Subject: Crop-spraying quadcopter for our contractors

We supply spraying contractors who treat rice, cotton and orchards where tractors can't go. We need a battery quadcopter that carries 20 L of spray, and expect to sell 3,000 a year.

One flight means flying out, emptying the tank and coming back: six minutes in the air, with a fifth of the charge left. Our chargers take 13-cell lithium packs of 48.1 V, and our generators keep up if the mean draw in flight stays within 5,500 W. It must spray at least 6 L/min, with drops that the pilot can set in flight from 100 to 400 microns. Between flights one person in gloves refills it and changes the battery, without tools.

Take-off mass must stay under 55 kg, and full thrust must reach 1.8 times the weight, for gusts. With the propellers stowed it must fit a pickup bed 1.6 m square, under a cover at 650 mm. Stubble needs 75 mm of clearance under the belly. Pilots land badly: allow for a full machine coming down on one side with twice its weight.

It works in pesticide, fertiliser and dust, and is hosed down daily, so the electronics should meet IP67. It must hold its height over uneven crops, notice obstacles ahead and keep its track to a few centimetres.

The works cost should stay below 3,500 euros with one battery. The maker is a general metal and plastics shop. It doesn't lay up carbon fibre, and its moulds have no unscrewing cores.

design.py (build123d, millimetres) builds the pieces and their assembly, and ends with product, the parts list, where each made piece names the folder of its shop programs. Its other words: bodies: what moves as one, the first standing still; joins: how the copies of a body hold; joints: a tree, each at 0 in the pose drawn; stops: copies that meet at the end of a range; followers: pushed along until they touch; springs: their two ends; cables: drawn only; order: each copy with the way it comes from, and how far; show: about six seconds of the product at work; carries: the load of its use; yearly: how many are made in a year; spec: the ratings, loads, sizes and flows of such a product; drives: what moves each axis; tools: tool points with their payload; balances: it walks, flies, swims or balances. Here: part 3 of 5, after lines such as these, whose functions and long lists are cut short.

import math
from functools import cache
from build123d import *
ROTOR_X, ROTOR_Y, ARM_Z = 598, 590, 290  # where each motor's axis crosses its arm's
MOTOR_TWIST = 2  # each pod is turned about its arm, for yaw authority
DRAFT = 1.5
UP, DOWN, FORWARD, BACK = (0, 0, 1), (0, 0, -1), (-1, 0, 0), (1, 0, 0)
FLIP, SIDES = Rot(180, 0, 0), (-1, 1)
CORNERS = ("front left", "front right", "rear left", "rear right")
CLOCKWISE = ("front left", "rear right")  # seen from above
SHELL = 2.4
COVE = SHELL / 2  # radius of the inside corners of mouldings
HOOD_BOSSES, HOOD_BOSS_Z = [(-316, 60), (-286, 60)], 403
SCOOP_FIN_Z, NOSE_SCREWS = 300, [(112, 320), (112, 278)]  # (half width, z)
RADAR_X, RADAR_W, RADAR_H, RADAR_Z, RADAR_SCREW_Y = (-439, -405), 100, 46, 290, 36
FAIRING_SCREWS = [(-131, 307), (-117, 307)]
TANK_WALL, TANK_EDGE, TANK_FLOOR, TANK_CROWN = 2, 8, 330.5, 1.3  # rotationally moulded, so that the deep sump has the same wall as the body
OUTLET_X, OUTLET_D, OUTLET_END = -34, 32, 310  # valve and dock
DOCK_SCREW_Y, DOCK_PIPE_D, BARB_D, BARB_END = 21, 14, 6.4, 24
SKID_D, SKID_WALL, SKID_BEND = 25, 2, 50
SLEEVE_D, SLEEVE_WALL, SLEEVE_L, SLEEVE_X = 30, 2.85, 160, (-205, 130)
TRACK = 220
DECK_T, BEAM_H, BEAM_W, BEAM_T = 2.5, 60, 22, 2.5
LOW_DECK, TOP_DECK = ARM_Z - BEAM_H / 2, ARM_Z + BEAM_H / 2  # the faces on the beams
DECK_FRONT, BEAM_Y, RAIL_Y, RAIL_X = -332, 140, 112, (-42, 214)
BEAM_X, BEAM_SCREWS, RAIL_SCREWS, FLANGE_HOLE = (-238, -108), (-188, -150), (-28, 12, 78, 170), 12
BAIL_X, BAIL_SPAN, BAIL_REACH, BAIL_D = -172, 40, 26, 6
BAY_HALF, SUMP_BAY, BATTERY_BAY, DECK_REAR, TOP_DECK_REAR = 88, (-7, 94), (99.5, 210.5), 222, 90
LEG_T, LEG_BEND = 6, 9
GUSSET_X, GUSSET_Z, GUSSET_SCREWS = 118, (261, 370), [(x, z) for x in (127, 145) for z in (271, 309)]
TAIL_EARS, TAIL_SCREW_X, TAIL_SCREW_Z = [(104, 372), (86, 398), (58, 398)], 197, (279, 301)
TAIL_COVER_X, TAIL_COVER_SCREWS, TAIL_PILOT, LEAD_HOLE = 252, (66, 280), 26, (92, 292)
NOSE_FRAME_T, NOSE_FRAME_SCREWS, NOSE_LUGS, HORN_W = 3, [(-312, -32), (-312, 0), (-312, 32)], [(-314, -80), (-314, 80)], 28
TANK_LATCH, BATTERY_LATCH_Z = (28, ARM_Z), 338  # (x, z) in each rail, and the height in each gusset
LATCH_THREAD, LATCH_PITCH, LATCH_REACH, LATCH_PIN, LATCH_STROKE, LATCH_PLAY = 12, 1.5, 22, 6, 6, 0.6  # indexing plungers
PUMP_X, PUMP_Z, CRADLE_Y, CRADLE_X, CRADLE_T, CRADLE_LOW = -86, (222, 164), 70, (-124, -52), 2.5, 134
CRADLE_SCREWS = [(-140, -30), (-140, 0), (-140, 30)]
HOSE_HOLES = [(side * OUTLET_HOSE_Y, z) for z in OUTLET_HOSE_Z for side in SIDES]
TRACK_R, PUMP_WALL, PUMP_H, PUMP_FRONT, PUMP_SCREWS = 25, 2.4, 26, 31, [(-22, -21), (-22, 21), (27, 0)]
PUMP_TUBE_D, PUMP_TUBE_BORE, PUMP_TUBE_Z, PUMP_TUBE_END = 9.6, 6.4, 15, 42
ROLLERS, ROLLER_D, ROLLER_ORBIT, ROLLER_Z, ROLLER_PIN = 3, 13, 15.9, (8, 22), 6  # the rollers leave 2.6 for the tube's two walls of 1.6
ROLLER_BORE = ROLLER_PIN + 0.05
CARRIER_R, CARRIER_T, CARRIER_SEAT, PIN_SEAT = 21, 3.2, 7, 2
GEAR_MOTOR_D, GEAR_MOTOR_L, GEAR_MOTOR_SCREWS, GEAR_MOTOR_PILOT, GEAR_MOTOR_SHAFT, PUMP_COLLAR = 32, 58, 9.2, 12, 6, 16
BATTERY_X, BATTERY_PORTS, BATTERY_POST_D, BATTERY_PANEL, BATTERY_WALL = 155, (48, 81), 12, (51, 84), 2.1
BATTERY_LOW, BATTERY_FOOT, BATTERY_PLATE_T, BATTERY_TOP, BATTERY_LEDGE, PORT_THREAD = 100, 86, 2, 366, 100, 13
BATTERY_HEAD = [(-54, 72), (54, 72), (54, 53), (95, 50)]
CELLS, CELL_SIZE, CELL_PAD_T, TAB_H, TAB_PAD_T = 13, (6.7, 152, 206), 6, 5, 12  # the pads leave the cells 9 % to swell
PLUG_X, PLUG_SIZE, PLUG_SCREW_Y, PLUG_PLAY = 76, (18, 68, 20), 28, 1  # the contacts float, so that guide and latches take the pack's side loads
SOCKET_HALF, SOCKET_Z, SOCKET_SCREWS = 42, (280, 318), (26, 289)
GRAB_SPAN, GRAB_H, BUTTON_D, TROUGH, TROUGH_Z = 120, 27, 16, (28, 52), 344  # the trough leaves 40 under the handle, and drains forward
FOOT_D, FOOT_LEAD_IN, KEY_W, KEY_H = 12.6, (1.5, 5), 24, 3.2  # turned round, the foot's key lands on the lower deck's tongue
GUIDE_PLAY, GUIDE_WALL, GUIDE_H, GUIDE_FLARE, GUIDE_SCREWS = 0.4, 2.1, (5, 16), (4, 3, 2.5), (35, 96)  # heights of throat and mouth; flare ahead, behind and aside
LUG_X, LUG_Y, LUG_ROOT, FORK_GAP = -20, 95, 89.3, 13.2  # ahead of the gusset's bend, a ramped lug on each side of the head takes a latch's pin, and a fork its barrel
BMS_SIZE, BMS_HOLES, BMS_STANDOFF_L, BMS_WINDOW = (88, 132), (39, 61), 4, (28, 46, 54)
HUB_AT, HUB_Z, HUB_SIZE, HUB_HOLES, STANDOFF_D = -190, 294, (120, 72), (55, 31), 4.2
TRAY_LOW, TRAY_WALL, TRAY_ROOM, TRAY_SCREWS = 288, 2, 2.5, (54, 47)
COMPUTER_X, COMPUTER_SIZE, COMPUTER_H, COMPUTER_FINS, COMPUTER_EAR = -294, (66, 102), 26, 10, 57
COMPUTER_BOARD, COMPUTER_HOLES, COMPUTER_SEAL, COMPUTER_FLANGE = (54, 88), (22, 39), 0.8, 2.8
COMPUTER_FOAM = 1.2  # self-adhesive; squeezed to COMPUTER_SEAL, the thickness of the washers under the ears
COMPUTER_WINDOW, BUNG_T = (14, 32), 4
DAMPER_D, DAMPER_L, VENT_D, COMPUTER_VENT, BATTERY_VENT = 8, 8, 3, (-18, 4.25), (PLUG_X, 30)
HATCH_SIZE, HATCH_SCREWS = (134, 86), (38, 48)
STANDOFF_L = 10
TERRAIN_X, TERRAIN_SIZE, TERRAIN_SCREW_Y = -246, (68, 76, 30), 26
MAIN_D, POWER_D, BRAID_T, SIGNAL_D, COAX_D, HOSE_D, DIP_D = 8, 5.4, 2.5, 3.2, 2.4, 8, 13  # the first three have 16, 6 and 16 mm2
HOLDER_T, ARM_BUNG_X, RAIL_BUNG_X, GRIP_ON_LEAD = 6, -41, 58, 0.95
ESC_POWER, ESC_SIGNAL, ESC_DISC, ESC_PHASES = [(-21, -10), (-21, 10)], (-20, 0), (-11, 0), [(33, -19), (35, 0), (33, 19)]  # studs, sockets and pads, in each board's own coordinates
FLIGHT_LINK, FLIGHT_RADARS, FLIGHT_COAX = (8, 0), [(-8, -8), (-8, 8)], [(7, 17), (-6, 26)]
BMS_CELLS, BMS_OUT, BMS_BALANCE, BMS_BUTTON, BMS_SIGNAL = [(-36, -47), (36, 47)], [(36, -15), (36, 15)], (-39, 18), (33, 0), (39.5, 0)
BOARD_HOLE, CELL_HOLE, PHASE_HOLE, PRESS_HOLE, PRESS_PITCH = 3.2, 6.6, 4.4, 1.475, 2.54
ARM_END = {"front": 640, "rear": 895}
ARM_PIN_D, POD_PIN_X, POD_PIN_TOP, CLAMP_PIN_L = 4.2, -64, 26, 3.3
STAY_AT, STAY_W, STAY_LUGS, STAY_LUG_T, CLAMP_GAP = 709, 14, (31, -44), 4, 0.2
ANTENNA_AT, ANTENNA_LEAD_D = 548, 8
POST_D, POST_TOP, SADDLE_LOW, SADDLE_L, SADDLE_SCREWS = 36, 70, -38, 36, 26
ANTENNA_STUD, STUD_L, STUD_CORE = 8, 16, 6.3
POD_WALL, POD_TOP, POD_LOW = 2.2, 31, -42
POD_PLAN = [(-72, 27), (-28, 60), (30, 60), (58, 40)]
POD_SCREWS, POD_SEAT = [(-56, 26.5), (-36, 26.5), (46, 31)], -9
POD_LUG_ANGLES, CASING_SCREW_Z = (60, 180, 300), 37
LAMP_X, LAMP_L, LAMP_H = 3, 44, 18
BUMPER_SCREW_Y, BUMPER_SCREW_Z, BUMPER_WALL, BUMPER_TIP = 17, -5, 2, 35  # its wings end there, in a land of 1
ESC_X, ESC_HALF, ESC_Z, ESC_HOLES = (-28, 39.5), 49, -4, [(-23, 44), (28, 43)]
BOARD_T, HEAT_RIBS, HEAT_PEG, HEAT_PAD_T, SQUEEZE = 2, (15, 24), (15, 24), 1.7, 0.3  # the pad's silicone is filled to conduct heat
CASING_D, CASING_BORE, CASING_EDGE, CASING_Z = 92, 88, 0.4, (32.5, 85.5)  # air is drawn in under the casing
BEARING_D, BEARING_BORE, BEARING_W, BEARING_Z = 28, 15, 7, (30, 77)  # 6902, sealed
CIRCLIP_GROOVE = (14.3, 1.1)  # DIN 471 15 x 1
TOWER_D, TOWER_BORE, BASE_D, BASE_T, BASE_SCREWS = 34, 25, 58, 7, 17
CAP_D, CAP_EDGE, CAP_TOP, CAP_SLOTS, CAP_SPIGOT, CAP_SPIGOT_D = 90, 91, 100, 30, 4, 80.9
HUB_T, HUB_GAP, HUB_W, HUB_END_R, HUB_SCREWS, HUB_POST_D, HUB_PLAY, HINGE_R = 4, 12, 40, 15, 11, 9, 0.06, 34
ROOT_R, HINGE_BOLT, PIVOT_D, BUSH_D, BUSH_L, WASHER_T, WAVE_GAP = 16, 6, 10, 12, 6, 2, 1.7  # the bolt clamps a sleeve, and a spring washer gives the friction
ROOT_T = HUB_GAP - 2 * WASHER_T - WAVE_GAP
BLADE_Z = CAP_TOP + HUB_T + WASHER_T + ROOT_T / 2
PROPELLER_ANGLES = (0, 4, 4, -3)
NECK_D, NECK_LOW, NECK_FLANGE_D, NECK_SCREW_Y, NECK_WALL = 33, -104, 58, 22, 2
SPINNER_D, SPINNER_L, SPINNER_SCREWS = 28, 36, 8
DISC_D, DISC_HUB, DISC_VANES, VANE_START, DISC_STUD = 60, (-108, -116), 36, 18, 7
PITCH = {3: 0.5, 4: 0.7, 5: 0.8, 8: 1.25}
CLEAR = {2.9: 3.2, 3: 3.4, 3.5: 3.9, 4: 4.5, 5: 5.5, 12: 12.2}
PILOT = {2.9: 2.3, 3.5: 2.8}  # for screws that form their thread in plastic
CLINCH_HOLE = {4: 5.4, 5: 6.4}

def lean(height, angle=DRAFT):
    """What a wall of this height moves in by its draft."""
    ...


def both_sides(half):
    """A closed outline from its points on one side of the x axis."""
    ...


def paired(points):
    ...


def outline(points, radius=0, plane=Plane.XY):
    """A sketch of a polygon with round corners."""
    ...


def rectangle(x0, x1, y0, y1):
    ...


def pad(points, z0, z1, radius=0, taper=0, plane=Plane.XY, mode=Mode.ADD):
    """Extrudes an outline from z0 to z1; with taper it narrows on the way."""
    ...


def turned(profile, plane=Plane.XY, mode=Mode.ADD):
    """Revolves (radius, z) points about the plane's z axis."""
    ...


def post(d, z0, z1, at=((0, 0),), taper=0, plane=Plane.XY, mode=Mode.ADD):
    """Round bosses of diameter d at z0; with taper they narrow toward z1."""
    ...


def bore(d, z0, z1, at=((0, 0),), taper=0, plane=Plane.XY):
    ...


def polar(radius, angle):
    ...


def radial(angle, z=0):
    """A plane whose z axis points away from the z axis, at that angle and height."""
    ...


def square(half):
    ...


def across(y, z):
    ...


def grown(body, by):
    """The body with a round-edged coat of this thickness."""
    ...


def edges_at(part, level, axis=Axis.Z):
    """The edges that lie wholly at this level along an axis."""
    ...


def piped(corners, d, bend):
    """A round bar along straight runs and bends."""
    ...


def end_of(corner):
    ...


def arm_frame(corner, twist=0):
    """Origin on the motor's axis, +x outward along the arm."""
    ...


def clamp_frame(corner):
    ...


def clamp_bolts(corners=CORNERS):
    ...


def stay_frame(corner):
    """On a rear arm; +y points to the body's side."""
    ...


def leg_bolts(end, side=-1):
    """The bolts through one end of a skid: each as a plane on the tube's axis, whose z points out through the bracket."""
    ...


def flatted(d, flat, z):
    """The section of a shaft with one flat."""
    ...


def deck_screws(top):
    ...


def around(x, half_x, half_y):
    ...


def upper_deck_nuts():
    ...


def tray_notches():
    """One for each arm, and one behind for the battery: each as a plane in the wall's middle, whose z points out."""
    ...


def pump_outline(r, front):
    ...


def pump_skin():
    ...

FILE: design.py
def tube_slots():
    """Each grips a leg of the tube."""
    leg, r, flare = TRACK_R - PUMP_TUBE_D / 2, PUMP_TUBE_D / 2 - 0.25, lean(PUMP_H - PUMP_TUBE_Z, 3)
    with BuildPart() as slots:
        for y in (-leg, leg):
            pad([(y - r, PUMP_TUBE_Z), (y + r, PUMP_TUBE_Z), (y + r + flare, PUMP_H), (y - r - flare, PUMP_H)], PUMP_FRONT - 4, PUMP_FRONT + 2, plane=Plane.YZ)
            post(2 * r, PUMP_FRONT - 4, PUMP_FRONT + 2, [(y, PUMP_TUBE_Z)], plane=Plane.YZ)
    return slots.part


@cache
def make_pump_housing():
    with BuildPart() as room:
        extrude(pump_outline(TRACK_R + 0.1, PUMP_FRONT - PUMP_WALL).moved(Pos(0, 0, PUMP_H)), PUMP_WALL - PUMP_H, taper=0.6)
        bore(6.4, PUMP_H, 0, PUMP_SCREWS[2:], -0.6)
        fillet([edge for edge in room.edges() - edges_at(room.part, PUMP_H) if 1 < edge.center().X < PUMP_FRONT - 1 and edge.center().Z > PUMP_H / 2 and abs(edge.center().Y) > 1], PUMP_WALL / 2)
        fillet(edges_at(room.part, PUMP_WALL), PUMP_WALL / 2 - 0.2)
    with BuildPart() as housing:
        add(pump_skin())
        add(room.part, mode=Mode.SUBTRACT)
        add(tube_slots(), mode=Mode.SUBTRACT)
        bore(PILOT[2.9], PUMP_H, 5, PUMP_SCREWS, 0.5)
        post(PUMP_COLLAR, 0, 0.2 - CRADLE_T, taper=1)  # reaches through the cradle, and centres the track on the motor's pilot
        bore(GEAR_MOTOR_PILOT + 0.05, -CRADLE_T, 0)
        bore(GEAR_MOTOR_PILOT - 3, 0, PUMP_WALL)
        bore(CLEAR[3], 0, PUMP_WALL, square(GEAR_MOTOR_SCREWS))
    return housing.part


@cache
def make_pump_cover():
    with BuildPart() as cover:
        with BuildSketch():
            add(pump_outline(TRACK_R + PUMP_WALL + 0.4, PUMP_FRONT))
            with Locations(*PUMP_SCREWS[:2]):
                Circle(3.8)
        extrude(amount=PUMP_WALL)
        turned([(14, PUMP_WALL), (17, PUMP_WALL), (16.4, PUMP_WALL + 1.5), (14.6, PUMP_WALL + 1.5)])
        bore(CLEAR[2.9], 0, PUMP_WALL, PUMP_SCREWS)
    return cover.part


def roller_pins():
    return [polar(ROLLER_ORBIT, 180 + k * 360 / ROLLERS) for k in range(ROLLERS)]


def shaft_seat(z):
    """Carrier and plate are both pressed on the shaft's flat, so that the pins are driven at both ends"""
    return flatted(GEAR_MOTOR_SHAFT - 0.1, 2.48, z)


@cache
def make_roller_carrier():
    z0, z1 = ROLLER_Z[0] - 0.2, ROLLER_Z[1] + 0.2
    with BuildPart() as carrier:
        post(2 * CARRIER_R, z0 - CARRIER_T, z0)
        post(11.4, z0, z1, taper=1)
        bore(ROLLER_PIN - 0.1, z0 - PIN_SEAT, z0, roller_pins())  # blind, so that no pin walks out
        extrude(shaft_seat(z0 - CARRIER_T), CARRIER_SEAT, mode=Mode.SUBTRACT)
        bore(GEAR_MOTOR_SHAFT + 0.2, z0 - CARRIER_T + CARRIER_SEAT, z1, taper=-1)
    return carrier.part


@cache
def make_carrier_plate():
    with BuildPart() as plate:
        post(2 * CARRIER_R, 0, CARRIER_T)
        bore(ROLLER_PIN - 0.1, 0, PIN_SEAT, roller_pins())
        extrude(shaft_seat(0), CARRIER_T, mode=Mode.SUBTRACT)
    return plate.part


@cache
def make_roller():
    """Oil-filled bronze, which runs on a hardened pin."""
    with BuildPart() as roller:
        post(ROLLER_D, 0, ROLLER_Z[1] - ROLLER_Z[0])
        bore(ROLLER_BORE, 0, ROLLER_Z[1] - ROLLER_Z[0])
    return roller.part


@cache
def make_pump_tube():
    leg = TRACK_R - PUMP_TUBE_D / 2
    with BuildPart() as tube:
        with BuildLine(Plane.XY.offset(PUMP_TUBE_Z)) as path:
            Line((PUMP_TUBE_END, leg), (0, leg))
            ThreePointArc((0, leg), (-leg, 0), (0, -leg))
            Line((0, -leg), (PUMP_TUBE_END, -leg))
        with BuildSketch(Plane((PUMP_TUBE_END, leg, PUMP_TUBE_Z), z_dir=(1, 0, 0))):
            Circle(PUMP_TUBE_D / 2)
            Circle(PUMP_TUBE_BORE / 2, mode=Mode.SUBTRACT)
        sweep(path=path.line)
    return tube.part


@cache
def make_hose_elbow():
    """One barb points to -x into the pump tube, the other to -z."""
    corners = [(-19, 0, 0), (0, 0, 0), (0, 0, -19)]
    with BuildPart() as elbow:
        add(piped(corners, BARB_D + 0.4, 4))
        for plane in (Plane.YZ, Plane.XY):
            post(BARB_D + 1.5, -14, -18, taper=7.5, plane=plane)
        add(piped(corners, 4.4, 4), mode=Mode.SUBTRACT)
    return elbow.part


@cache
def make_pump_motor():
    with BuildPart() as motor:
        post(GEAR_MOTOR_D, -GEAR_MOTOR_L, 0)
        turned(rectangle(GEAR_MOTOR_D / 2 - 0.5, GEAR_MOTOR_D, -27, -26), mode=Mode.SUBTRACT)
        post(GEAR_MOTOR_PILOT, 0, 2)
        bore(GEAR_MOTOR_SHAFT + 0.1, -20, 2)
        bore(3, -7, 0, square(GEAR_MOTOR_SCREWS))
    return motor.part


@cache
def make_pump_shaft():
    with BuildPart() as shaft:
        post(GEAR_MOTOR_SHAFT, -19.9, CRADLE_T + ROLLER_Z[0] - 0.2 - CARRIER_T)
        extrude(flatted(GEAR_MOTOR_SHAFT, 2.5, CRADLE_T), ROLLER_Z[1] + CARRIER_T)
    return shaft.part


# ================================================================ battery, about its own upright axis
def battery_ports():
    return around(0, *BATTERY_PORTS)


def battery_outline(inset=0):
    """Recessed panels between four corner posts."""
    with BuildSketch() as plan:
        Rectangle(2 * (BATTERY_PANEL[0] - inset), 2 * (BATTERY_PANEL[1] - inset))
        with Locations(*battery_ports()):
            Circle(BATTERY_POST_D / 2 - 1.5 * bool(inset), mode=Mode.SUBTRACT if inset else Mode.ADD)
        if not inset:
            with Locations(*paired([(x, BATTERY_PANEL[1]) for x in (-24, 24)])):
                RectangleRounded(3, 4, 1)
    return plan.sketch


def sleeve_section():
    with BuildSketch() as section:
        add(battery_outline())
        add(battery_outline(BATTERY_WALL), mode=Mode.SUBTRACT)
        with Locations(*battery_ports()):
            Circle((4 - PITCH[4]) / 2, mode=Mode.SUBTRACT)
    return section.sketch


@cache
def make_battery_sleeve():
    with BuildPart() as sleeve:
        extrude(sleeve_section().moved(Pos(0, 0, BATTERY_LOW)), TOP_DECK - BATTERY_LOW)
        for z, way in ((BATTERY_LOW, 1), (TOP_DECK, -1)):
            bore(4, z, z + way * PORT_THREAD, battery_ports())
    return sleeve.part


@cache
def make_battery_foot():
    """A plate with a rim below it, a key in front, and a hollow, chamfered bumper at each corner."""
    (x, y), floor, r, (narrow, high) = BATTERY_PANEL, BATTERY_LOW - 2.5, FOOT_D / 2, FOOT_LEAD_IN
    with BuildPart() as foot:
        pad(rectangle(-x, x, -y, y), BATTERY_LOW, BATTERY_LOW - 7, taper=1)
        pad(rectangle(2.4 - x, x - 2.4, 2.4 - y, y - 2.4), BATTERY_LOW - 7, floor, 3, 1, mode=Mode.SUBTRACT)
        pad(rectangle(-x - KEY_H, 1 - x, -KEY_W / 2, KEY_W / 2), BATTERY_LOW, BATTERY_LOW - 4, 1, 1)
        for at in battery_ports():
            turned([(0, BATTERY_LOW), (r, BATTERY_LOW), (r - 0.15, BATTERY_FOOT + high), (r - narrow, BATTERY_FOOT), (0, BATTERY_FOOT)], Plane.XY.shift_origin((*at, 0)))
        bore(7.4, floor, BATTERY_FOOT, battery_ports(), -0.6)
        bore(CLEAR[4], floor, BATTERY_LOW, battery_ports())
    return foot.part


@cache
def make_cell_stack():
    thick, wide, high = CELL_SIZE
    with BuildPart() as stack:
        pad(rectangle(-CELLS * thick / 2, CELLS * thick / 2, -wide / 2, wide / 2), 0, high)
        with Locations(*[Pos((k - CELLS / 2) * thick, side * wide / 2, high / 2) * Rot(0, 0, 45) for k in range(1, CELLS) for side in (-1, 1)]):
            Box(2, 2, high, mode=Mode.SUBTRACT)
        with Locations(*[((k + 1 - CELLS / 2) * thick, 36 * (-1) ** k, high + TAB_H / 2) for k in range(CELLS - 1)]):  # welded tabs link the cells in series
            Box(thick + 1, 30, TAB_H)
        with Locations(*[(side * (CELLS - 1) * thick / 2, side * 36, high + TAB_H / 2) for side in SIDES]):
            Box(2, 30, TAB_H)
    return stack.part


@cache
def make_cell_pad():
    """Insulates the end cell from the sleeve, and takes up its swelling."""
    _, wide, high = CELL_SIZE
    with BuildPart() as cushion:
        pad(rectangle(-high / 2, high / 2 + 8, -wide / 2, wide / 2), 0, CELL_PAD_T, 1.5)
    return cushion.part


@cache
def make_tab_pad():
    """Holds the cells down, and keeps the plate and its heat off their tabs."""
    with BuildPart() as cushion:
        pad(rectangle(-BMS_WINDOW[0], BMS_WINDOW[0], -BMS_WINDOW[2], BMS_WINDOW[2]), 0, TAB_PAD_T, 3)
    return cushion.part


@cache
def make_battery_heat_pad():
    """Takes the heat of switch, shunts and fuses to the plate, and so to sleeve and rails."""
    with BuildPart() as strip:
        pad(rectangle(1 - BMS_WINDOW[0], BMS_WINDOW[0] - 1, 2 - BMS_SIZE[1] / 2, BMS_SIZE[1] / 2 - 2), 0, BMS_STANDOFF_L - BATTERY_PLATE_T + SQUEEZE, 2)
    return strip.part


def battery_plan():
    """Each ledge is notched to pass a latch."""
    (x0, _), (x1, _), *nose = BATTERY_HEAD
    notch = [(LUG_X + side * FORK_GAP / 2, y) for side, y in ((-1, BATTERY_LEDGE), (-1, LUG_ROOT), (1, LUG_ROOT), (1, BATTERY_LEDGE))]
    return both_sides([(x0, BATTERY_LEDGE), *notch, (x1, BATTERY_LEDGE), *nose])


@cache
def make_battery_plate():
    """Closes the sleeve; its ledges rest on the rails."""
    with BuildPart() as plate:
        pad(battery_plan(), 0, BATTERY_PLATE_T, 3)
        bore(CLEAR[4], 0, BATTERY_PLATE_T, battery_ports())
        bore(STANDOFF_D, 0, BATTERY_PLATE_T, around(0, *BMS_HOLES))
        bore(CLEAR[3], 0, BATTERY_PLATE_T, paired([(PLUG_X, PLUG_SCREW_Y)]))
        for side in SIDES:  # for the cells' leads, and the pins under the board
            pad(rectangle(side * BMS_WINDOW[0], side * BMS_WINDOW[1], -BMS_WINDOW[2], BMS_WINDOW[2]), 0, BATTERY_PLATE_T, 4, mode=Mode.SUBTRACT)
        pad(rectangle(PLUG_X - 7, PLUG_X + 7, -21, 21), 0, BATTERY_PLATE_T, 4, mode=Mode.SUBTRACT)
    return plate.part


def battery_head_skin(inset):
    ((x0, y0), (x1, _), (_, y2), (x3, y3)), edge = BATTERY_HEAD, inset + 0.3
    with BuildPart() as skin:
        for plan in (rectangle(x0 + edge, x1 - edge, edge - y0, y0 - edge), both_sides([(0, y2 - edge), (x3 - edge, y3 - edge)])):
            pad(plan, PLATE_TOP, BATTERY_TOP - inset, 9 - edge, DRAFT)
        pad(rectangle(x0 - 20, TROUGH[0] + inset, -TROUGH[1] - inset, TROUGH[1] + inset), BATTERY_TOP, TROUGH_Z - inset, 8 + inset, 2 * DRAFT, mode=Mode.SUBTRACT)
        if not inset:
            fillet([edge for edge in edges_at(skin.part, TROUGH_Z) if edge.center().X > x0 + 2], COVE)
    return skin.part


@cache
def battery_head_room():
    return grown(battery_head_skin(SHELL + COVE), COVE)


def lug_ribs():
    """The ribs that the lugs are cut from."""
    with BuildPart() as ribs:
        pad(rectangle(LUG_X - 1.8, LUG_X + 1.8, -LUG_Y, LUG_Y), PLATE_TOP, BATTERY_LATCH_Z - LATCH_PIN / 2 - LATCH_PLAY, taper=0.6)
    return ribs.part


@cache
def make_battery_head():
    z0 = TOP_DECK + BATTERY_PLATE_T
    with BuildPart() as head:
        pad(rectangle(-120, 120, -120, 120), z0, z0 + 3)
        add(battery_head_skin(0))
        for side in SIDES:  # the prongs of the forks
            pad(rectangle(LUG_X + side * FORK_GAP / 2, LUG_X + side * (FORK_GAP / 2 + SHELL), 3 - BATTERY_LEDGE, BATTERY_LEDGE - 3), z0 + 3, BATTERY_LATCH_Z + 2, taper=0.6)
        fillet(head.faces().filter_by(Plane.XY).sort_by(Axis.Z)[1].inner_wires().edges(), COVE)
        pad(battery_plan(), z0, BATTERY_TOP + 1, 3, mode=Mode.INTERSECT)
        add(lug_ribs())
        for side in SIDES:  # the ramp under each lug
            pad([(side * LUG_ROOT, z0), (side * LUG_Y, z0), (side * LUG_Y, z0 + lean(LUG_Y - LUG_ROOT, 61))], LUG_X - 2, LUG_X + 2, plane=Plane.YZ, mode=Mode.SUBTRACT)
        add(battery_head_room(), mode=Mode.SUBTRACT)
        bore(VENT_D, BATTERY_TOP - SHELL, BATTERY_TOP, [BATTERY_VENT])
        bore(CLEAR[4], z0, z0 + 3, battery_ports())
        bore(CLEAR[4], BATTERY_TOP - SHELL, BATTERY_TOP, paired([(0, GRAB_SPAN / 2)]))
        bore(BUTTON_D + 0.3, BATTERY_TOP - SHELL, BATTERY_TOP, [(PLUG_X, 0)])
    return head.part


def bow_handle(span, high, d):
    """A bought handle with an M4 thread in each foot."""
    with BuildPart() as handle:
        add(piped([(0, -span / 2, 0), (0, -span / 2, high - d / 2), (0, span / 2, high - d / 2), (0, span / 2, 0)], d, 10))
        bore(4, 0, 9, paired([(0, span / 2)]))
    return handle.part


@cache
def make_power_button():
    with BuildPart() as button:
        turned([(0, 3), (6, 3), (6, 2), (9, 1.5), (9, 0), (BUTTON_D / 2, 0), (BUTTON_D / 2, -14), (0, -14)])
    return button.part


@cache
def make_battery_plug():
    thick, wide, high = PLUG_SIZE
    with BuildPart() as plug:
        pad(rectangle(-thick / 2, thick / 2, -wide / 2, wide / 2), -high, 0, 3)
        chamfer(plug.faces().sort_by(Axis.Z)[0].edges(), 1.5)
        bore(3, -8, 0, paired([(0, PLUG_SCREW_Y)]))
    return plug.part


@cache
def make_battery_socket():
    (thick, wide, high), x0, x = PLUG_SIZE, RAIL_X[1] + DECK_T, BATTERY_X + PLUG_X
    with BuildPart() as socket:
        pad(rectangle(x0, x + thick / 2 + 5, -SOCKET_HALF, SOCKET_HALF), *SOCKET_Z)
        pad(rectangle(x - thick / 2 - PLUG_PLAY, x + thick / 2 + PLUG_PLAY, -wide / 2 - PLUG_PLAY, wide / 2 + PLUG_PLAY), TOP_DECK - high - 0.5, SOCKET_Z[1], 3, mode=Mode.SUBTRACT)
        chamfer(socket.faces().sort_by(Axis.Z)[-1].inner_wires()[0].edges(), 2)
        bore(5, *SOCKET_Z, [(x, 0)])  # drain
        bore(4, x0, x0 + 10, across(*SOCKET_SCREWS), plane=Plane.YZ)
    return socket.part


# ================================================================ boards and avionics
def bare_board(x0, x1, half, screws, wires=()):
    with BuildPart() as board:
        pad(rectangle(x0, x1, -half, half), 0, BOARD_T, 3)
        for d, holes in ((BOARD_HOLE, screws), *wires):
            bore(d, 0, BOARD_T, holes)
    return board.part


def press_pins(terminals):
    """The 25 pins of each 250 A press-fit terminal, from its middle outward."""
    return [(x + i * PRESS_PITCH, y + j * PRESS_PITCH) for x, y in terminals for i in (0, -1, 1, -2, 2) for j in (0, -1, 1, -2, 2)]


@cache
def make_speed_controller():
    return bare_board(*ESC_X, ESC_HALF, paired(ESC_HOLES), [(PHASE_HOLE, ESC_PHASES)])


@cache
def make_hub_board():
    return bare_board(-HUB_SIZE[0] / 2, HUB_SIZE[0] / 2, HUB_SIZE[1] / 2, around(0, *HUB_HOLES), [(PRESS_HOLE, press_pins(hub_mains()))])


@cache
def make_flight_board():
    return bare_board(-COMPUTER_BOARD[0] / 2, COMPUTER_BOARD[0] / 2, COMPUTER_BOARD[1] / 2, around(0, *COMPUTER_HOLES))


@cache
def make_battery_board():
    return bare_board(-BMS_SIZE[0] / 2, BMS_SIZE[0] / 2, BMS_SIZE[1] / 2, around(0, *BMS_HOLES), [(CELL_HOLE, BMS_CELLS), (PRESS_HOLE, press_pins(BMS_OUT))])


@cache
def make_heat_pad():
    with BuildPart() as strip:
        pad(rectangle(HEAT_RIBS[0] - 4, HEAT_RIBS[1] + 4, -30, 30), 0, HEAT_PAD_T + SQUEEZE, 2)
        bore(2.5, 0, HEAT_PAD_T + SQUEEZE, paired([HEAT_PEG]))
    return strip.part


def computer_outline(inset):
    return rectangle(inset - COMPUTER_SIZE[0] / 2, COMPUTER_SIZE[0] / 2 - inset, inset - COMPUTER_SIZE[1] / 2, COMPUTER_SIZE[1] / 2 - inset)


def computer_flange():
    with BuildSketch() as flange:
        add(outline(computer_outline(-1.5), 7))
        SlotCenterToCenter(2 * COMPUTER_EAR, 13, rotation=90)
        add(outline(computer_outline(2), 3.5), mode=Mode.SUBTRACT)
        with Locations(*paired([(0, COMPUTER_EAR)])):
            Circle(CLEAR[4] / 2, mode=Mode.SUBTRACT)
    return flange.sketch


@cache
def make_computer_cover():
    with BuildPart() as cover:
        pad(computer_outline(0), 0, COMPUTER_H, 5.5, 2)
        extrude(computer_flange(), COMPUTER_FLANGE)
        pad(computer_outline(2), 0, COMPUTER_H - 2, 3.5, 2, mode=Mode.SUBTRACT)
        for k in range(-5, 6):
            pad(rectangle(-28, 28, 8.5 * k - 1.3, 8.5 * k + 1.3), COMPUTER_H, COMPUTER_H + COMPUTER_FINS, taper=2.5)
        bore(VENT_D, COMPUTER_H - 2, COMPUTER_H, [COMPUTER_VENT], -3)  # the barometer breathes through it
    return cover.part


@cache
def make_computer_gasket():
    with BuildPart() as gasket:
        pad(computer_outline(-1.5), 0, COMPUTER_FOAM, 7)
        pad(computer_outline(2.5), 0, COMPUTER_FOAM, 3, mode=Mode.SUBTRACT)
    return gasket.part


@cache
def make_computer_bung():
    """Plugs the deck's window under the cover, and grips each lead; they are threaded through before their plugs go on."""
    long, wide = (half + 0.5 for half in COMPUTER_WINDOW)
    with BuildPart() as bung:
        pad(rectangle(-long, long, -wide, wide), 0, BUNG_T, 6.5)
        for d, holes in ((SIGNAL_D, [FLIGHT_LINK, *FLIGHT_RADARS]), (COAX_D, paired(FLIGHT_COAX))):
            bore(d * GRIP_ON_LEAD, 0, BUNG_T, holes)
    return bung.part


def radar_module(length, width, depth, screw_y):
    """A sealed radar; it looks along +z, and is screwed on at its back."""
    with BuildPart() as radar:
        pad(rectangle(-length / 2, length / 2, -width / 2, width / 2), 0, depth, 6)
        chamfer(radar.faces().sort_by(Axis.Z)[-1].edges(), 3)
        bore(4, 0, 10, paired([(0, screw_y)]))
        post(12, -8, 0)
    return radar.part


# ================================================================ standard parts
@cache
def cap_screw(d, length):
    """ISO 4762"""
    with BuildPart() as screw:
        r = {3: 5.5, 4: 7, 5: 8.5}[d] / 2
        turned([(0, -length), (d * 0.38, -length), (d / 2, d * 0.12 - length), (d / 2, 0), (r, 0), (r, d * 0.9), (r - d * 0.09, d), (0, d)])
        key_socket({3: 2.5, 4: 3, 5: 4}[d], d, d * 0.55)
    return screw.part


@cache
def button_screw(d, length):
    """ISO 7380"""
    with BuildPart() as screw:
        r, high = {3: 5.7, 4: 7.6, 5: 9.5, 6: 10.5}[d] / 2, 0.55 * d
        turned([(0, -length), (d * 0.38, -length), (d / 2, d * 0.12 - length), (d / 2, 0), (r, 0), (r, high * 0.2), (r * 0.78, high * 0.68), (r * 0.45, high), (0, high)])
        key_socket({3: 2, 4: 2.5, 5: 3, 6: 4}[d], high, high * 0.65)
    return screw.part


def key_socket(across_flats, top, depth):
    pad([polar(across_flats / math.sqrt(3), 60 * k) for k in range(6)], top - depth, top, mode=Mode.SUBTRACT)


@cache
def tapping_screw(d, length):
    with BuildPart() as screw:
        r, high = 0.945 * d, 0.83 * d
        turned([(0, -length), (0.1 * d, -length), (d / 2, 0.8 * d - length), (d / 2, 0), (r, 0), (r, high * 0.55), (r * 0.66, high), (0, high)])
        for angle in (0, 90):
            pad(rectangle(-d / 2, d / 2, -0.35, 0.35), high / 2, high, plane=Plane.XY.rotated((0, 0, angle)), mode=Mode.SUBTRACT)
    return screw.part


@cache
def nut(d, across_flats, hexagon, high):
    """A plain nut, or ISO 10511 with its collar above the hexagon."""
    with BuildPart() as piece:
        pad([polar(across_flats / math.sqrt(3), 60 * k) for k in range(6)], 0, hexagon)
        if high > hexagon:
            post(across_flats * 0.9, hexagon, high)
        bore(d, 0, high)
    return piece.part


@cache
def clinch_nut(d):
    with BuildPart() as piece:
        post({4: 7.9, 5: 8.7}[d], 0, 2)
        post(CLINCH_HOLE[d], -0.9, 0)
        bore(d, -0.9, 2)
    return piece.part


@cache
def dowel(d, length):
    with BuildPart() as pin:
        post(d, 0, length)
        chamfer(pin.edges().filter_by(GeomType.CIRCLE), d / 10)
    return pin.part


@cache
def o_ring(inside, cord):
    with BuildPart() as seal:
        Torus((inside + cord) / 2, cord / 2)
    return seal.part


@cache
def wave_washer(outer, inner, thick, high, waves):
    """A spring washer; high is its height over the crests."""
    steps = 8 * waves
    with BuildPart() as washer:
        with BuildLine() as rims:
            for d in (outer, inner):
                Spline(*[(*polar(d / 2, 360 * k / steps), (high - thick) * (1 + math.cos(2 * math.pi * waves * k / steps)) / 2) for k in range(steps)], periodic=True)
        add(Solid.extrude(Face.make_surface_from_curves(*rims.edges()), (0, 0, thick)))
    return washer.part


@cache
def make_hose_clamp():
    """An ear clamp, closed on the hose."""
    with BuildPart() as clamp:
        post(HOSE_D + 0.8, 0, 6)
        pad(rectangle(0, HOSE_D / 2 + 2.5, -2, 2), 0, 6, 0.8)
        bore(HOSE_D - 0.2, 0, 6)
    return clamp.part


@cache
def make_damper():
    with BuildPart() as damper:
        post(DAMPER_D, 0, DAMPER_L)
        post(3, -5, 0)
        bore(3, DAMPER_L - 5, DAMPER_L)
    return damper.part


@cache
def make_vent_patch():
    with BuildPart() as patch:
        post(10, 0, 0.3)
    return patch.part


@cache
def make_latch_barrel():
    """An indexing plunger; its shoulder lies on z = 0, and its pin points to -z."""
    with BuildPart() as barrel:
        post(LATCH_THREAD, -LATCH_REACH, 0)
        pad([polar(14 / math.sqrt(3), 60 * k) for k in range(6)], 0, 5)
        post(11, 5, 10)
        bore(LATCH_PIN + 0.1, -LATCH_REACH, 10)
        bore(LATCH_PIN + 2.2, -LATCH_STROKE - 4, 0)
    return barrel.part


@cache
def make_latch_pin():
    r, tip = LATCH_PIN / 2, -LATCH_REACH - LATCH_STROKE
    with BuildPart() as pin:
        turned([(0, tip), (r - 0.5, tip), (r, tip + 0.5), (r, -LATCH_STROKE - 3), (r + 1, -LATCH_STROKE - 3), (r + 1, -LATCH_STROKE), (r, -LATCH_STROKE), (r, 10), (7, 10), (7, 16), (10.5, 21), (10.5, 24), (8.5, 26), (0, 26)])
    return pin.part


@cache
def make_circlip():
    """DIN 471 15 x 1"""
    with BuildPart() as clip:
        post(18.6, -1, 0, [(-0.5, 0)])
        post(4, -1, 0, paired([(8.6, 3)]))
        bore(CIRCLIP_GROOVE[0], -1, 0)
        pad(rectangle(0, 12, -1, 1), -1, 0, mode=Mode.SUBTRACT)
        bore(1.7, -1, 0, paired([(8.6, 3)]))
    return clip.part


@cache
def grommet(hole, inside, panel):
    """The panel lies between z = 0 and its thickness."""
    with BuildPart() as guard:
        lip = min((hole - inside) / 2, 2)
        for z in (-lip, panel):
            post(2 * hole - inside, z, z + lip)
        fillet(guard.edges().filter_by(GeomType.CIRCLE), lip / 3)
        post(hole, 0, panel)
        bore(inside, -lip, panel + lip)
    return guard.part


# ================================================================ where each copy lies
def aim(point, way, x_way=None):
    """A place whose z axis points that way; a screw's head lies on that side."""
    return Plane(origin=point, x_dir=x_way, z_dir=way).location

def level(points, z, way=UP):
    return [Pos(x, y, z) * (FLIP if way == DOWN else Pos()) for x, y in points]


def each(frames, *places):
    return [frame * place for frame in frames for place in places or [Pos()]]


def sideways(holes, y, inward=False):
    """On both sides of the aircraft, at (x, z)."""
    return [aim((x, side * y, z), (0, -side if inward else side, 0)) for side in SIDES for x, z in holes]


def lengthwise(holes, x, way):
    return [aim((x, y, z), way) for y, z in holes]


def beam_nuts(screws, y):
    """Inside both flanges of both beams."""
    return [Pos(x, side * (y - FLANGE_HOLE), z) * turn for side in SIDES for x in screws for z, turn in ((LOW_DECK + BEAM_T, Pos()), (TOP_DECK - BEAM_T, FLIP)) if x < TOP_DECK_REAR or z < ARM_Z]


PODS = [arm_frame(corner, MOTOR_TWIST) for corner in CORNERS]
ROTORS = [pod * Rot(0, 0, angle) for pod, angle in zip(PODS, PROPELLER_ANGLES)]
BLADES = each(ROTORS, *[Rot(0, 0, angle) * Pos(0, HINGE_R, BLADE_Z) for angle in (0, 180)])
CLAMPS = [clamp_frame(corner) for corner in CORNERS]
ROOTS = [arm_frame(corner) * Pos(-ARM_END[end_of(corner)], 0, 0) for corner in CORNERS]
ARMS = [arm_frame(corner) * (FLIP if corner in CLOCKWISE else Pos()) for corner in CORNERS]
STAYS = [stay_frame(corner) for corner in CORNERS[2:]]
MASTS = [arm_frame(corner) * Pos(-ANTENNA_AT, 0, 0) for corner in CORNERS[2:]]
PUMPS = [Plane((PUMP_X, side * CRADLE_Y, z), BACK, (0, side, 0)).location for side in SIDES for z in PUMP_Z]
PACK, OUTLET = Pos(BATTERY_X, 0, 0), Pos(OUTLET_X, 0, 0)
LEG_BOLTS = [plane for side in SIDES for end in ("front", "rear") for plane in leg_bolts(end, side)]
UNDER, OVER, PLATE_TOP = LOW_DECK - DECK_T, TOP_DECK + DECK_T, TOP_DECK + BATTERY_PLATE_T
NOSE_HOLES = [hole for y, z in NOSE_SCREWS for hole in across(y, z)]
HUB = Pos(HUB_AT, 0, HUB_Z)
FLIGHT = Pos(COMPUTER_X, 0, TOP_DECK + STANDOFF_L + DAMPER_L + BOARD_T) * FLIP
BMS = PACK * Pos(0, 0, TOP_DECK + BMS_STANDOFF_L)
ESC = Pos(0, 0, ESC_Z)
PUMP_LEG = TRACK_R - PUMP_TUBE_D / 2
NOTCHES = [Pos(HUB_AT, 0, 0) * plane.location for plane in tray_notches()]

AT = {
    # frame
    "Beam nut": beam_nuts(BEAM_SCREWS, BEAM_Y),
    "Rail nut": beam_nuts(RAIL_SCREWS, RAIL_Y),
    "Fairing nut": sideways(FAIRING_SCREWS, BEAM_Y - BEAM_T, True),
    "Gusset nut": sideways(GUSSET_SCREWS, RAIL_Y - BEAM_T, True),
    "Lower deck nut": level(NOSE_FRAME_SCREWS + CRADLE_SCREWS, LOW_DECK),
    "Dock nut": level(paired([(OUTLET_X, DOCK_SCREW_Y)]), UNDER, DOWN),
    "Upper deck nut": level(upper_deck_nuts(), TOP_DECK, DOWN),
    "Nose nut": lengthwise(NOSE_HOLES, DECK_FRONT, BACK) + level(NOSE_LUGS, OVER + NOSE_FRAME_T),
    "Tail nut": sideways([(TAIL_SCREW_X, z) for z in TAIL_SCREW_Z], RAIL_Y - BEAM_T - DECK_T, True),
    "Lower deck screw": level(deck_screws(False), UNDER, DOWN),
    "Upper deck screw": level(deck_screws(True), OVER),
    "Tail screw": sideways([(TAIL_SCREW_X, z) for z in TAIL_SCREW_Z], RAIL_Y),
    "Gusset screw": sideways(GUSSET_SCREWS, RAIL_Y + LEG_T),
    "Bail": [Plane((BAIL_X, side * BEAM_Y, ARM_Z), BACK, (0, side, 0)).location for side in SIDES],
    "Bail screw": sideways([(BAIL_X, ARM_Z + way * BAIL_SPAN / 2) for way in SIDES], BEAM_Y - BEAM_T, True),
    "Front clamp bolt": level(clamp_bolts(CORNERS[:2]), UNDER - LEG_T, DOWN),
    "Rear clamp bolt": level(clamp_bolts(CORNERS[2:]), UNDER, DOWN),
    "Clamp nut": level(clamp_bolts(), OVER),
    "Stay half": each(STAYS, Rot(90, 0, 0), Rot(0, 0, 180) * Rot(90, 0, 0)),
    "Stay screw": each(STAYS, *[aim((0, -CLAMP_GAP - STAY_LUG_T, z), (0, -1, 0)) for z in STAY_LUGS]),
    "Stay nut": each(STAYS, *[aim((0, CLAMP_GAP + STAY_LUG_T + extra, z), (0, 1, 0)) for z, extra in zip(STAY_LUGS, (0, DECK_T))]),
    "Skid sleeve": [aim((x, side * TRACK, SLEEVE_D / 2), BACK) for side in SIDES for x in SLEEVE_X],
    "Skid bolt": [plane.location * Pos(0, 0, SKID_D / 2 + LEG_T) for plane in LEG_BOLTS],
    "Skid nut": [plane.location * FLIP * Pos(0, 0, SKID_D / 2) for plane in LEG_BOLTS],
    "Tank pad": [Pos(0, 0, TANK_FLOOR) * FLIP, Pos(0, 0, OVER)],
    "Latch": sideways([TANK_LATCH], RAIL_Y) + sideways([(BATTERY_X + LUG_X, BATTERY_LATCH_Z)], RAIL_Y + LEG_T),
    "Latch nut": sideways([TANK_LATCH], RAIL_Y - BEAM_T, True) + sideways([(BATTERY_X + LUG_X, BATTERY_LATCH_Z)], RAIL_Y, True),
    "Guide screw": level(around(BATTERY_X, *GUIDE_SCREWS), UNDER, DOWN),
    # covers and sensors
    "Nose frame screw": level(NOSE_FRAME_SCREWS, UNDER - NOSE_FRAME_T, DOWN) + level(NOSE_LUGS, TOP_DECK, DOWN),
    "Nose screw": lengthwise(NOSE_HOLES, DECK_FRONT - NOSE_FRAME_T - SHELL, FORWARD),
    "Hood screw": level(paired(HOOD_BOSSES), HOOD_BOSS_Z - NOSE_FRAME_T, DOWN),
    "Fairing screw": sideways(FAIRING_SCREWS, BEAM_Y + SHELL),
    "Tail cover screw": lengthwise(across(*TAIL_COVER_SCREWS), RAIL_X[1], FORWARD),
    "Socket screw": lengthwise(across(*SOCKET_SCREWS), RAIL_X[1], FORWARD),
    "Radar spacer": lengthwise(across(RADAR_SCREW_Y, RADAR_Z), DECK_FRONT - NOSE_FRAME_T, FORWARD),
    "Radar screw": lengthwise(across(RADAR_SCREW_Y, RADAR_Z), DECK_FRONT, BACK),
    "Terrain radar screw": level(paired([(TERRAIN_X, TERRAIN_SCREW_Y)]), LOW_DECK),
    "Arm bung": each(PODS, Pos(ARM_BUNG_X, 0, 0) * Plane.YZ.location),
    "Rail bung": [aim((RAIL_BUNG_X, side * RAIL_Y, ARM_Z), (-side, 0, 0), (0, -side, 0)) for side in SIDES],
    "Radar grommet": lengthwise([(0, RADAR_Z)], DECK_FRONT, FORWARD),
    "Grommet": [*each(PODS, Pos(0, 0, POD_LOW)), *lengthwise(across(*LEAD_HOLE), RAIL_X[1], BACK), *lengthwise(HOSE_HOLES, CRADLE_X[0], BACK)],
    "Antenna screw": each(MASTS, *level(paired([(0, SADDLE_SCREWS)]), -4, DOWN)),
    "Tray screw": level(around(HUB_AT, *TRAY_SCREWS), OVER),
    "Tray side bung": each(NOTCHES[:4], Pos(0, 0, -BUNG_T / 2)),
    "Hatch washer": level(around(HUB_AT, *HATCH_SCREWS), OVER),
    "Hatch screw": level(around(HUB_AT, *HATCH_SCREWS), OVER + COMPUTER_SEAL + DECK_T),
    "Hub screw": each([HUB], *level(around(0, *HUB_HOLES), BOARD_T)),
    "Computer standoff": level(around(COMPUTER_X, *COMPUTER_HOLES), TOP_DECK),
    "Damper": level(around(COMPUTER_X, *COMPUTER_HOLES), TOP_DECK + STANDOFF_L),
    "Vent patch": [Pos(COMPUTER_X, 0, OVER + COMPUTER_SEAL) * Pos(*COMPUTER_VENT, COMPUTER_H - 2) * FLIP, PACK * Pos(*BATTERY_VENT, BATTERY_TOP - SHELL) * FLIP],
    "Flight board screw": each([FLIGHT], *level(around(0, *COMPUTER_HOLES), 0, DOWN)),
    "Computer washer": level(paired([(COMPUTER_X, COMPUTER_EAR)]), OVER),
    "Computer screw": level(paired([(COMPUTER_X, COMPUTER_EAR)]), OVER + COMPUTER_SEAL + COMPUTER_FLANGE),
    # pods, motors, propellers and atomisers
    "Lamp window": each(PODS, *[turn * Pos(0, POD_PLAN[1][1], 0) * Rot(90 + DRAFT, 0, 0) for turn in (Pos(), Pos(2 * LAMP_X, 0, 0) * Rot(0, 0, 180))]),
    "Pod screw": each(PODS, *level(paired(POD_SCREWS), POD_SEAT, DOWN)),
    "Arm pin screw": each(PODS, Pos(POD_PIN_X, 0, POD_PIN_TOP)),
    "Bumper screw": each(PODS, *lengthwise(across(BUMPER_SCREW_Y, BUMPER_SCREW_Z), POD_PLAN[3][0] + 2.5, BACK)),
    "Controller screw": each(PODS, *level(paired(ESC_HOLES), ESC_Z + BOARD_T)),
    "Phase grommet": each(PODS, *level(ESC_PHASES, POD_TOP - POD_WALL)),
    "Casing screw": each(PODS, *[radial(angle, CASING_SCREW_Z).offset(CASING_D / 2).location for angle in POD_LUG_ANGLES]),
    "Motor screw": each(PODS, *level(square(BASE_SCREWS), POD_TOP - POD_WALL, DOWN)),
    "Bearing": each(PODS, *[Pos(0, 0, z) for z in BEARING_Z]),
    "Propeller clamp": each(ROTORS, Pos(0, 0, CAP_TOP), Pos(0, 0, CAP_TOP + 2 * HUB_T + HUB_GAP) * Rot(0, 180, 0)),
    "Propeller screw": each(ROTORS, *level(square(HUB_SCREWS), CAP_TOP + 2 * HUB_T + HUB_GAP)),
    "Blade washer": each(BLADES, Pos(0, 0, -ROOT_T / 2 - WASHER_T), Pos(0, 0, ROOT_T / 2)),
    "Wave washer": each(BLADES, Pos(0, 0, ROOT_T / 2 + WASHER_T - SQUEEZE / 2)),
    "Blade bush": each(BLADES, Pos(0, 0, -BUSH_L / 2)),
    "Pivot sleeve": each(BLADES, Pos(0, 0, CAP_TOP + HUB_T - BLADE_Z)),
    "Blade bolt": each(BLADES, Pos(0, 0, CAP_TOP + 2 * HUB_T + HUB_GAP - BLADE_Z)),
    "Blade nut": each(BLADES, Pos(0, 0, CAP_TOP - BLADE_Z) * FLIP),
    "Atomiser screw": each(PODS, *level(paired([(0, NECK_SCREW_Y)]), POD_LOW + POD_WALL)),
    "Atomiser motor screw": each(PODS, *level(paired([(0, SPINNER_SCREWS)]), NECK_LOW, DOWN)),
    "Disc nut": each(PODS, Pos(0, 0, DISC_HUB[1]) * FLIP),
    # pumps
    "Cradle screw": level(CRADLE_SCREWS, UNDER - CRADLE_T, DOWN),
    "Dock screw": level(paired([(OUTLET_X, DOCK_SCREW_Y)]), LOW_DECK + 3),
    "Pump motor screw": each(PUMPS, *level(square(GEAR_MOTOR_SCREWS), PUMP_WALL)),
    "Pump cover screw": each(PUMPS, *level(PUMP_SCREWS, PUMP_H + PUMP_WALL)),
    "Roller": each(PUMPS, *level(roller_pins(), ROLLER_Z[0])),
    "Roller pin": each(PUMPS, *level(roller_pins(), ROLLER_Z[0] - PIN_SEAT)),
    "Hose elbow": each(PUMPS, *[Pos(OUTLET_X - PUMP_X, way * PUMP_LEG, PUMP_TUBE_Z) for way in SIDES]),
    # battery
    "Foot screw": each([PACK], *level(battery_ports(), BATTERY_LOW - 2.5, DOWN)),
    "Head screw": each([PACK], *level(battery_ports(), PLATE_TOP + 3)),
    "Plug screw": each([PACK], *level(paired([(PLUG_X, PLUG_SCREW_Y)]), PLATE_TOP)),
    "Button nut": each([PACK], *level([(PLUG_X, 0)], BATTERY_TOP - SHELL, DOWN)),
    "Cell pad": each([PACK], *[aim((side * CELLS * CELL_SIZE[0] / 2, 0, BATTERY_LOW + CELL_SIZE[2] / 2), (side, 0, 0), UP) for side in SIDES]),
    "Handle screw": each([PACK], *level(paired([(0, GRAB_SPAN / 2)]), BATTERY_TOP - SHELL, DOWN)),
    "Battery standoff": each([PACK], *level(around(0, *BMS_HOLES), TOP_DECK)),
    "Battery board screw": each([BMS], *level(around(0, *BMS_HOLES), BOARD_T)),
}


def placed(part, places):
    return [place * part for place in places]


# ================================================================ the pieces
RED_PAINT, BLACK_PAINT, ANODISED = "#c4202e paint", "#1d1d1f paint", "black anodised"
BLACK, DARK, GREY, WHITE, CARBON = "#1b1b1d plastic", "#2e2e31 plastic", "#b6b6b6 plastic", "white plastic", "#5c5c5e plastic"
OUTRUNNER = "frameless brushless outrunner motor 76 x 32, 24 slots 28 poles, 48 V, 75 rpm/V, 3500 W peak"
SPINNER = "sealed brushless motor 28 x 36 with built-in driver, 48 V 90 W, 16000 rpm"
PUMP_DRIVE = "sealed brushless planetary gear motor 32 mm with Hall sensors and driver, 14:1, 48 V 50 W, 700 rpm, ball-bearing output for 140 N radial"
PLUNGER = "stainless indexing plunger M12x1.5 with rest position, pin 6, stroke 6"


def made(name, material, finish, **more):
    return {"folder": name.lower().replace(" ", "_"), "material": material, "finish": finish, **more}


def hardware(name):
    """Machine screws without a locking nut come with a thread-locking patch"""
    return {"bought": name, "material": "stainless steel 304", "finish": "blackened steel"}


def thread(d, start, end, male=False, pitch=None):
    return {"male": male, "d": d, "pitch": pitch or PITCH[d], "from": start, "to": end}


def tapped_holes(d, points, z0, z1):
    return [thread(d, (x, y, z0), (x, y, z1)) for x, y in points]


def stud(d, z0, z1):
    return [thread(d, (0, 0, z0), (0, 0, z1), True)]


PIECES = {
    # frame
    "Lower deck": made("Lower deck", "aluminium 5052-H32", ANODISED),
    "Upper deck": made("Upper deck", "aluminium 5052-H32", ANODISED),
    "Side beam": made("Side beam", "aluminium 6063-T6", ANODISED),
    "Rail": made("Rail", "aluminium 6063-T6", ANODISED),
    "Tail wall": made("Tail wall", "aluminium 5052-H32", ANODISED),
    "Nose frame": made("Nose frame", "aluminium 5052-H32", ANODISED),
    "Beam nut": hardware("CLINCH M4"),
    "Rail nut": hardware("CLINCH M4"),
    "Fairing nut": hardware("CLINCH M4"),
    "Lower deck nut": hardware("CLINCH M4"),
    "Dock nut": hardware("CLINCH M4"),
    "Upper deck nut": hardware("CLINCH M4"),
    "Nose nut": hardware("CLINCH M4"),
    "Tail nut": hardware("CLINCH M4"),
    "Gusset nut": hardware("CLINCH M5"),
    "Lower deck screw": hardware("ISO7380 M4x8"),
    "Upper deck screw": hardware("ISO7380 M4x8"),
    "Tail screw": hardware("ISO7380 M4x8"),
    "Nose frame screw": hardware("ISO7380 M4x8"),
    "Bail": {"bought": "stainless bow handle, 40 mm centres, M4", "material": "stainless steel 304", "finish": "chrome", "grams": 20, "threads": tapped_holes(4, paired([(0, BAIL_SPAN / 2)]), 0, 9)},
    "Bail screw": hardware("ISO7380 M4x10"),
    "Tank pad": made("Tank pad", "rubber EPDM", "black rubber"),
    "Latch barrel": {"bought": PLUNGER, "material": "stainless steel 303", "finish": "blackened steel", "grams": 20, "threads": [thread(LATCH_THREAD, (0, 0, 0), (0, 0, -LATCH_REACH), True, LATCH_PITCH)]},
    "Latch pin": {"bought": PLUNGER, "material": "stainless steel 303", "finish": BLACK, "grams": 14},
    "Latch nut": {"bought": "thin nut ISO 8675 M12x1.5", "material": "stainless steel 304", "finish": "blackened steel", "grams": 8, "threads": [thread(LATCH_THREAD, (0, 0, 0), (0, 0, 6), pitch=LATCH_PITCH)]},
    "Battery guide": made("Battery guide", "PA6-GF30", BLACK),
    "Guide screw": hardware("TAPPING 3.5x13"),
    # arms
    "Front arm": made("Front arm", "aluminium 7075-T6", ANODISED),
    "Rear arm": made("Rear arm", "aluminium 7075-T6", ANODISED),
    "Front root sleeve": made("Front root sleeve", "aluminium 6061-T6", ANODISED),
    "Rear root sleeve": made("Rear root sleeve", "aluminium 6061-T6", ANODISED),
    "Arm clamp": made("Arm clamp", "aluminium A380", BLACK_PAINT),
    "Front clamp bolt": hardware("ISO4762 M5x75"),
    "Rear clamp bolt": hardware("ISO4762 M5x70"),
    "Clamp nut": hardware("CLINCH M5"),
    "Stay half": made("Stay half", "aluminium A380", BLACK_PAINT),
    "Stay screw": hardware("ISO4762 M4x18"),
    "Stay nut": hardware("ISO10511 M4"),
    "Antenna post": made("Antenna post", "PA6-GF30", BLACK, threads=tapped_holes(ANTENNA_STUD, [(0, 0)], POST_TOP, POST_TOP - STUD_L)),
    "Whip saddle": made("Whip saddle", "PA6-GF30", BLACK, threads=tapped_holes(ANTENNA_STUD, [(0, 0)], SADDLE_LOW, SADDLE_LOW + STUD_L)),
    "Antenna screw": hardware("TAPPING 3.5x13"),
    "RTK antenna": {"bought": "GNSS RTK helix antenna, M8 stud", "material": "ABS", "finish": BLACK, "grams": 28, "threads": stud(ANTENNA_STUD, 0, -STUD_L)},
    "Radio whip": {"bought": "2.4 and 5 GHz rod antenna, M8 stud", "material": "ABS", "finish": BLACK, "grams": 20, "threads": stud(ANTENNA_STUD, 0, -STUD_L)},
    # landing gear
    "Left skid": made("Left skid", "aluminium 6061-T6", BLACK_PAINT),
    "Right skid": made("Right skid", "aluminium 6061-T6", BLACK_PAINT),
    "Left leg bracket": made("Left leg bracket", "aluminium 5052-H32", ANODISED),
    "Right leg bracket": made("Right leg bracket", "aluminium 5052-H32", ANODISED),
    "Left gusset": made("Left gusset", "aluminium 5052-H32", ANODISED),
    "Right gusset": made("Right gusset", "aluminium 5052-H32", ANODISED),
    "Skid sleeve": made("Skid sleeve", "rubber EPDM", "black rubber"),
    "Gusset screw": hardware("ISO7380 M5x12"),
    "Skid plug": made("Skid plug", "aluminium 6061-T6", "aluminium"),
    "Skid bolt": hardware("ISO4762 M5x40"),
    "Skid nut": hardware("ISO7040 M5"),
    # covers
    "Hood": made("Hood", "PC-ABS", RED_PAINT),
    "Nose": made("Nose", "PC-ABS", BLACK),
    "Radar window": made("Radar window", "PC", "#3c3d42 plastic"),
    "Left fairing": made("Left fairing", "PC-ABS", DARK),
    "Right fairing": made("Right fairing", "PC-ABS", DARK),
    "Tail cover": made("Tail cover", "PC-ABS", BLACK),
    "Hood screw": hardware("TAPPING 3.5x13"),
    "Nose screw": hardware("ISO7380 M4x8"),
    "Fairing screw": hardware("ISO7380 M4x8"),
    "Tail cover screw": hardware("TAPPING 3.5x13"),
    # avionics
    "Hub board": made("Hub board", "FR4", "green"),
    "Flight board": made("Flight board", "FR4", "green"),
    "Computer cover": made("Computer cover", "aluminium A380", "aluminium"),
    "Computer bung": made("Computer bung", "rubber EPDM", "black rubber"),
    "Computer gasket": made("Computer gasket", "foam", "black rubber"),
    "Computer washer": hardware("ISO7089 M4"),
    "Hub hatch": made("Hub hatch", "aluminium 5052-H32", ANODISED),
    "Hatch gasket": made("Hatch gasket", "foam", "black rubber"),
    "Hatch washer": hardware("ISO7089 M4"),
    "Hatch screw": hardware("ISO7380 M4x10"),
    "Hub tray": made("Hub tray", "PC-ABS V0", BLACK),
    "Tray side bung": made("Tray side bung", "rubber EPDM", "black rubber"),
    "Tray rear bung": made("Tray rear bung", "rubber EPDM", "black rubber"),
    "Tray screw": hardware("TAPPING 2.9x9.5"),
    "Computer standoff": {"bought": "STANDOFF M3x10"},
    "Damper": {"bought": "silicone gel damper 8 x 8, M3 stud and nut, 0.2 N/mm", "material": "silicone", "finish": "grey rubber", "grams": 1.5, "threads": stud(3, 0, -5) + tapped_holes(3, [(0, 0)], DAMPER_L, DAMPER_L - 5)},
    "Vent patch": {"bought": "self-adhesive membrane vent 10, on a polyester ring", "material": "PET", "finish": WHITE, "grams": 0.1},
    "Hub screw": hardware("TAPPING 2.9x9.5"),
    "Flight board screw": hardware("ISO7380 M3x6"),
    "Computer screw": hardware("ISO7380 M4x10"),
    "Obstacle radar": {"bought": "sealed imaging radar module 12 V 5 W, CAN", "material": "PC", "finish": BLACK, "grams": 190, "threads": tapped_holes(4, paired([(0, RADAR_SCREW_Y)]), 0, 10)},
    "Terrain radar": {"bought": "sealed terrain radar module 12 V 2 W, CAN", "material": "PC", "finish": BLACK, "grams": 130, "threads": tapped_holes(4, paired([(0, TERRAIN_SCREW_Y)]), 0, 10)},
    "Radar spacer": {"bought": "aluminium spacer 10 x 4.3 x 70", "material": "aluminium 6061-T6", "finish": "aluminium", "grams": 12},
    "Radar screw": hardware("ISO4762 M4x80"),
    "Terrain radar screw": hardware("ISO7380 M4x10"),
    "Battery socket": {"bought": "floating blade power socket, 60 V, 2 poles 200 A, 350 A for 10 s, and 2 signal pins", "material": "PA6-GF30 V0", "finish": BLACK, "grams": 130, "threads": [thread(4, (RAIL_X[1] + DECK_T, y, z), (RAIL_X[1] + DECK_T + 10, y, z)) for y, z in across(*SOCKET_SCREWS)]},
    "Socket screw": hardware("ISO7380 M4x10"),
    "Grommet": {"bought": "rubber grommet for a 16 mm hole, 16 x 13, 2.5 mm panel", "material": "rubber EPDM", "finish": "black rubber", "grams": 1, "flexible": True},
    "Arm bung": made("Arm bung", "rubber EPDM", "black rubber"),
    "Rail bung": made("Rail bung", "rubber EPDM", "black rubber"),
    "Radar grommet": {"bought": "rubber grommet for a 16 mm hole, 16 x 13, 3 mm panel", "material": "rubber EPDM", "finish": "black rubber", "grams": 1, "flexible": True},
    # pods
    "Pod top": made("Pod top", "aluminium A380", RED_PAINT),
    "Pod bottom": made("Pod bottom", "aluminium A380", RED_PAINT),
    "Pod gasket": made("Pod gasket", "foam", "black rubber"),
    "Bumper": made("Bumper", "PA6", DARK),
    "Lamp window": made("Lamp window", "PC", "#c4c6c4 plastic"),
    "Speed controller": made("Speed controller", "FR4", "green"),
    "Heat pad": made("Heat pad", "silicone", "grey rubber"),
    "Phase grommet": {"bought": "rubber grommet for an 8 mm hole, 8 x 5, 2.2 mm panel", "material": "rubber EPDM", "finish": "black rubber", "grams": 0.3, "flexible": True},
    "Pod screw": hardware("ISO4762 M4x18"),
    "Arm pin screw": hardware("ISO7380 M4x8"),
    "Bumper screw": hardware("ISO4762 M3x10"),
    "Controller screw": hardware("ISO7380 M3x6"),
    # motors
    "Motor casing": made("Motor casing", "aluminium 6061-T6", RED_PAINT),
    "Motor base": made("Motor base", "aluminium 6061-T6", "aluminium"),
    "Motor shaft": made("Motor shaft", "alloy steel 42CrMo4", "steel"),
    "Rotor cap": made("Rotor cap", "aluminium A380", RED_PAINT),
    "Stator core": {"bought": OUTRUNNER, "material": "electrical steel M270-35A", "finish": "steel", "grams": 480},
    "Stator winding": {"bought": OUTRUNNER, "material": "copper", "finish": "copper", "grams": 190},
    "Magnet ring": {"bought": OUTRUNNER, "material": "mild steel S235", "finish": "blackened steel", "grams": 260},
    "Bearing outer ring": {"bought": "BEARING 6902"},
    "Bearing inner ring": {"bought": "BEARING 6902"},
    "Circlip": {"bought": "shaft circlip DIN 471 15 x 1", "material": "spring steel", "finish": "blackened steel", "grams": 0.7, "flexible": True},
    "Preload washer": {"bought": "nested wave washer 15.3 x 19 x 0.4, 40 N at 1.5 high", "material": "stainless spring steel 301", "finish": "stainless steel", "grams": 0.3, "flexible": True},
    "Casing screw": hardware("ISO7380 M3x8"),
    "Motor screw": hardware("ISO4762 M4x10"),
    # propellers
    "Propeller clamp": made("Propeller clamp", "aluminium 7075-T6", ANODISED),
    "Clockwise blade": made("Clockwise blade", "PPS-GF40", CARBON),
    "Anticlockwise blade": made("Anticlockwise blade", "PPS-GF40", CARBON),
    "Blade bush": {"bought": "PTFE-lined stainless wrapped bush 10 x 12 x 6", "material": "stainless steel 316", "finish": "stainless steel", "grams": 1.6},
    "Blade washer": {"bought": "PTFE-lined stainless thrust washer 10.2 x 20 x 2", "material": "stainless steel 316", "finish": "blackened steel", "grams": 3.5},
    "Wave washer": {"bought": "curved spring washer 10.5 x 18 x 0.8, 2 high (DIN 137 form A)", "material": "stainless spring steel 301", "finish": "blackened steel", "grams": 1, "flexible": True},
    "Pivot sleeve": {"bought": "stainless spacer sleeve 10 x 6.2 x 12", "material": "stainless steel 304", "finish": "stainless steel", "grams": 4.6},
    "Blade bolt": hardware("ISO7380 M6x30"),
    "Blade nut": hardware("ISO7040 M6"),
    "Propeller screw": hardware("ISO4762 M4x30"),
    # atomisers
    "Atomiser body": made("Atomiser body", "PA6-GF30", BLACK),
    "Atomiser disc": made("Atomiser disc", "acetal (POM)", BLACK),
    "Feed pipe": made("Feed pipe", "stainless steel 316", "stainless steel"),
    "Feed ring": made("Feed ring", "PA6-GF30", BLACK),
    "Feed bead": made("Feed bead", "stainless steel 316", "stainless steel"),
    "Hose clamp": {"bought": "stainless ear clamp for an 8 mm hose", "material": "stainless steel 304", "finish": "stainless steel", "grams": 0.9},
    "Atomiser motor": {"bought": SPINNER, "material": "aluminium 6061-T6", "finish": "aluminium", "grams": 82, "threads": tapped_holes(3, paired([(0, SPINNER_SCREWS)]), NECK_LOW + NECK_WALL, NECK_LOW + NECK_WALL + 5)},
    "Atomiser spindle": {"bought": SPINNER, "material": "stainless steel 420", "finish": "stainless steel", "grams": 8, "threads": stud(4, DISC_HUB[1], DISC_HUB[1] - DISC_STUD)},
    "Disc nut": hardware("ISO10511 M4"),
    "Atomiser screw": hardware("TAPPING 2.9x9.5"),
    "Atomiser motor screw": hardware("ISO7380 M3x6"),
    # pumps
    "Pump cradle": made("Pump cradle", "aluminium 5052-H32", ANODISED),
    "Dock": made("Dock", "PP", BLACK),
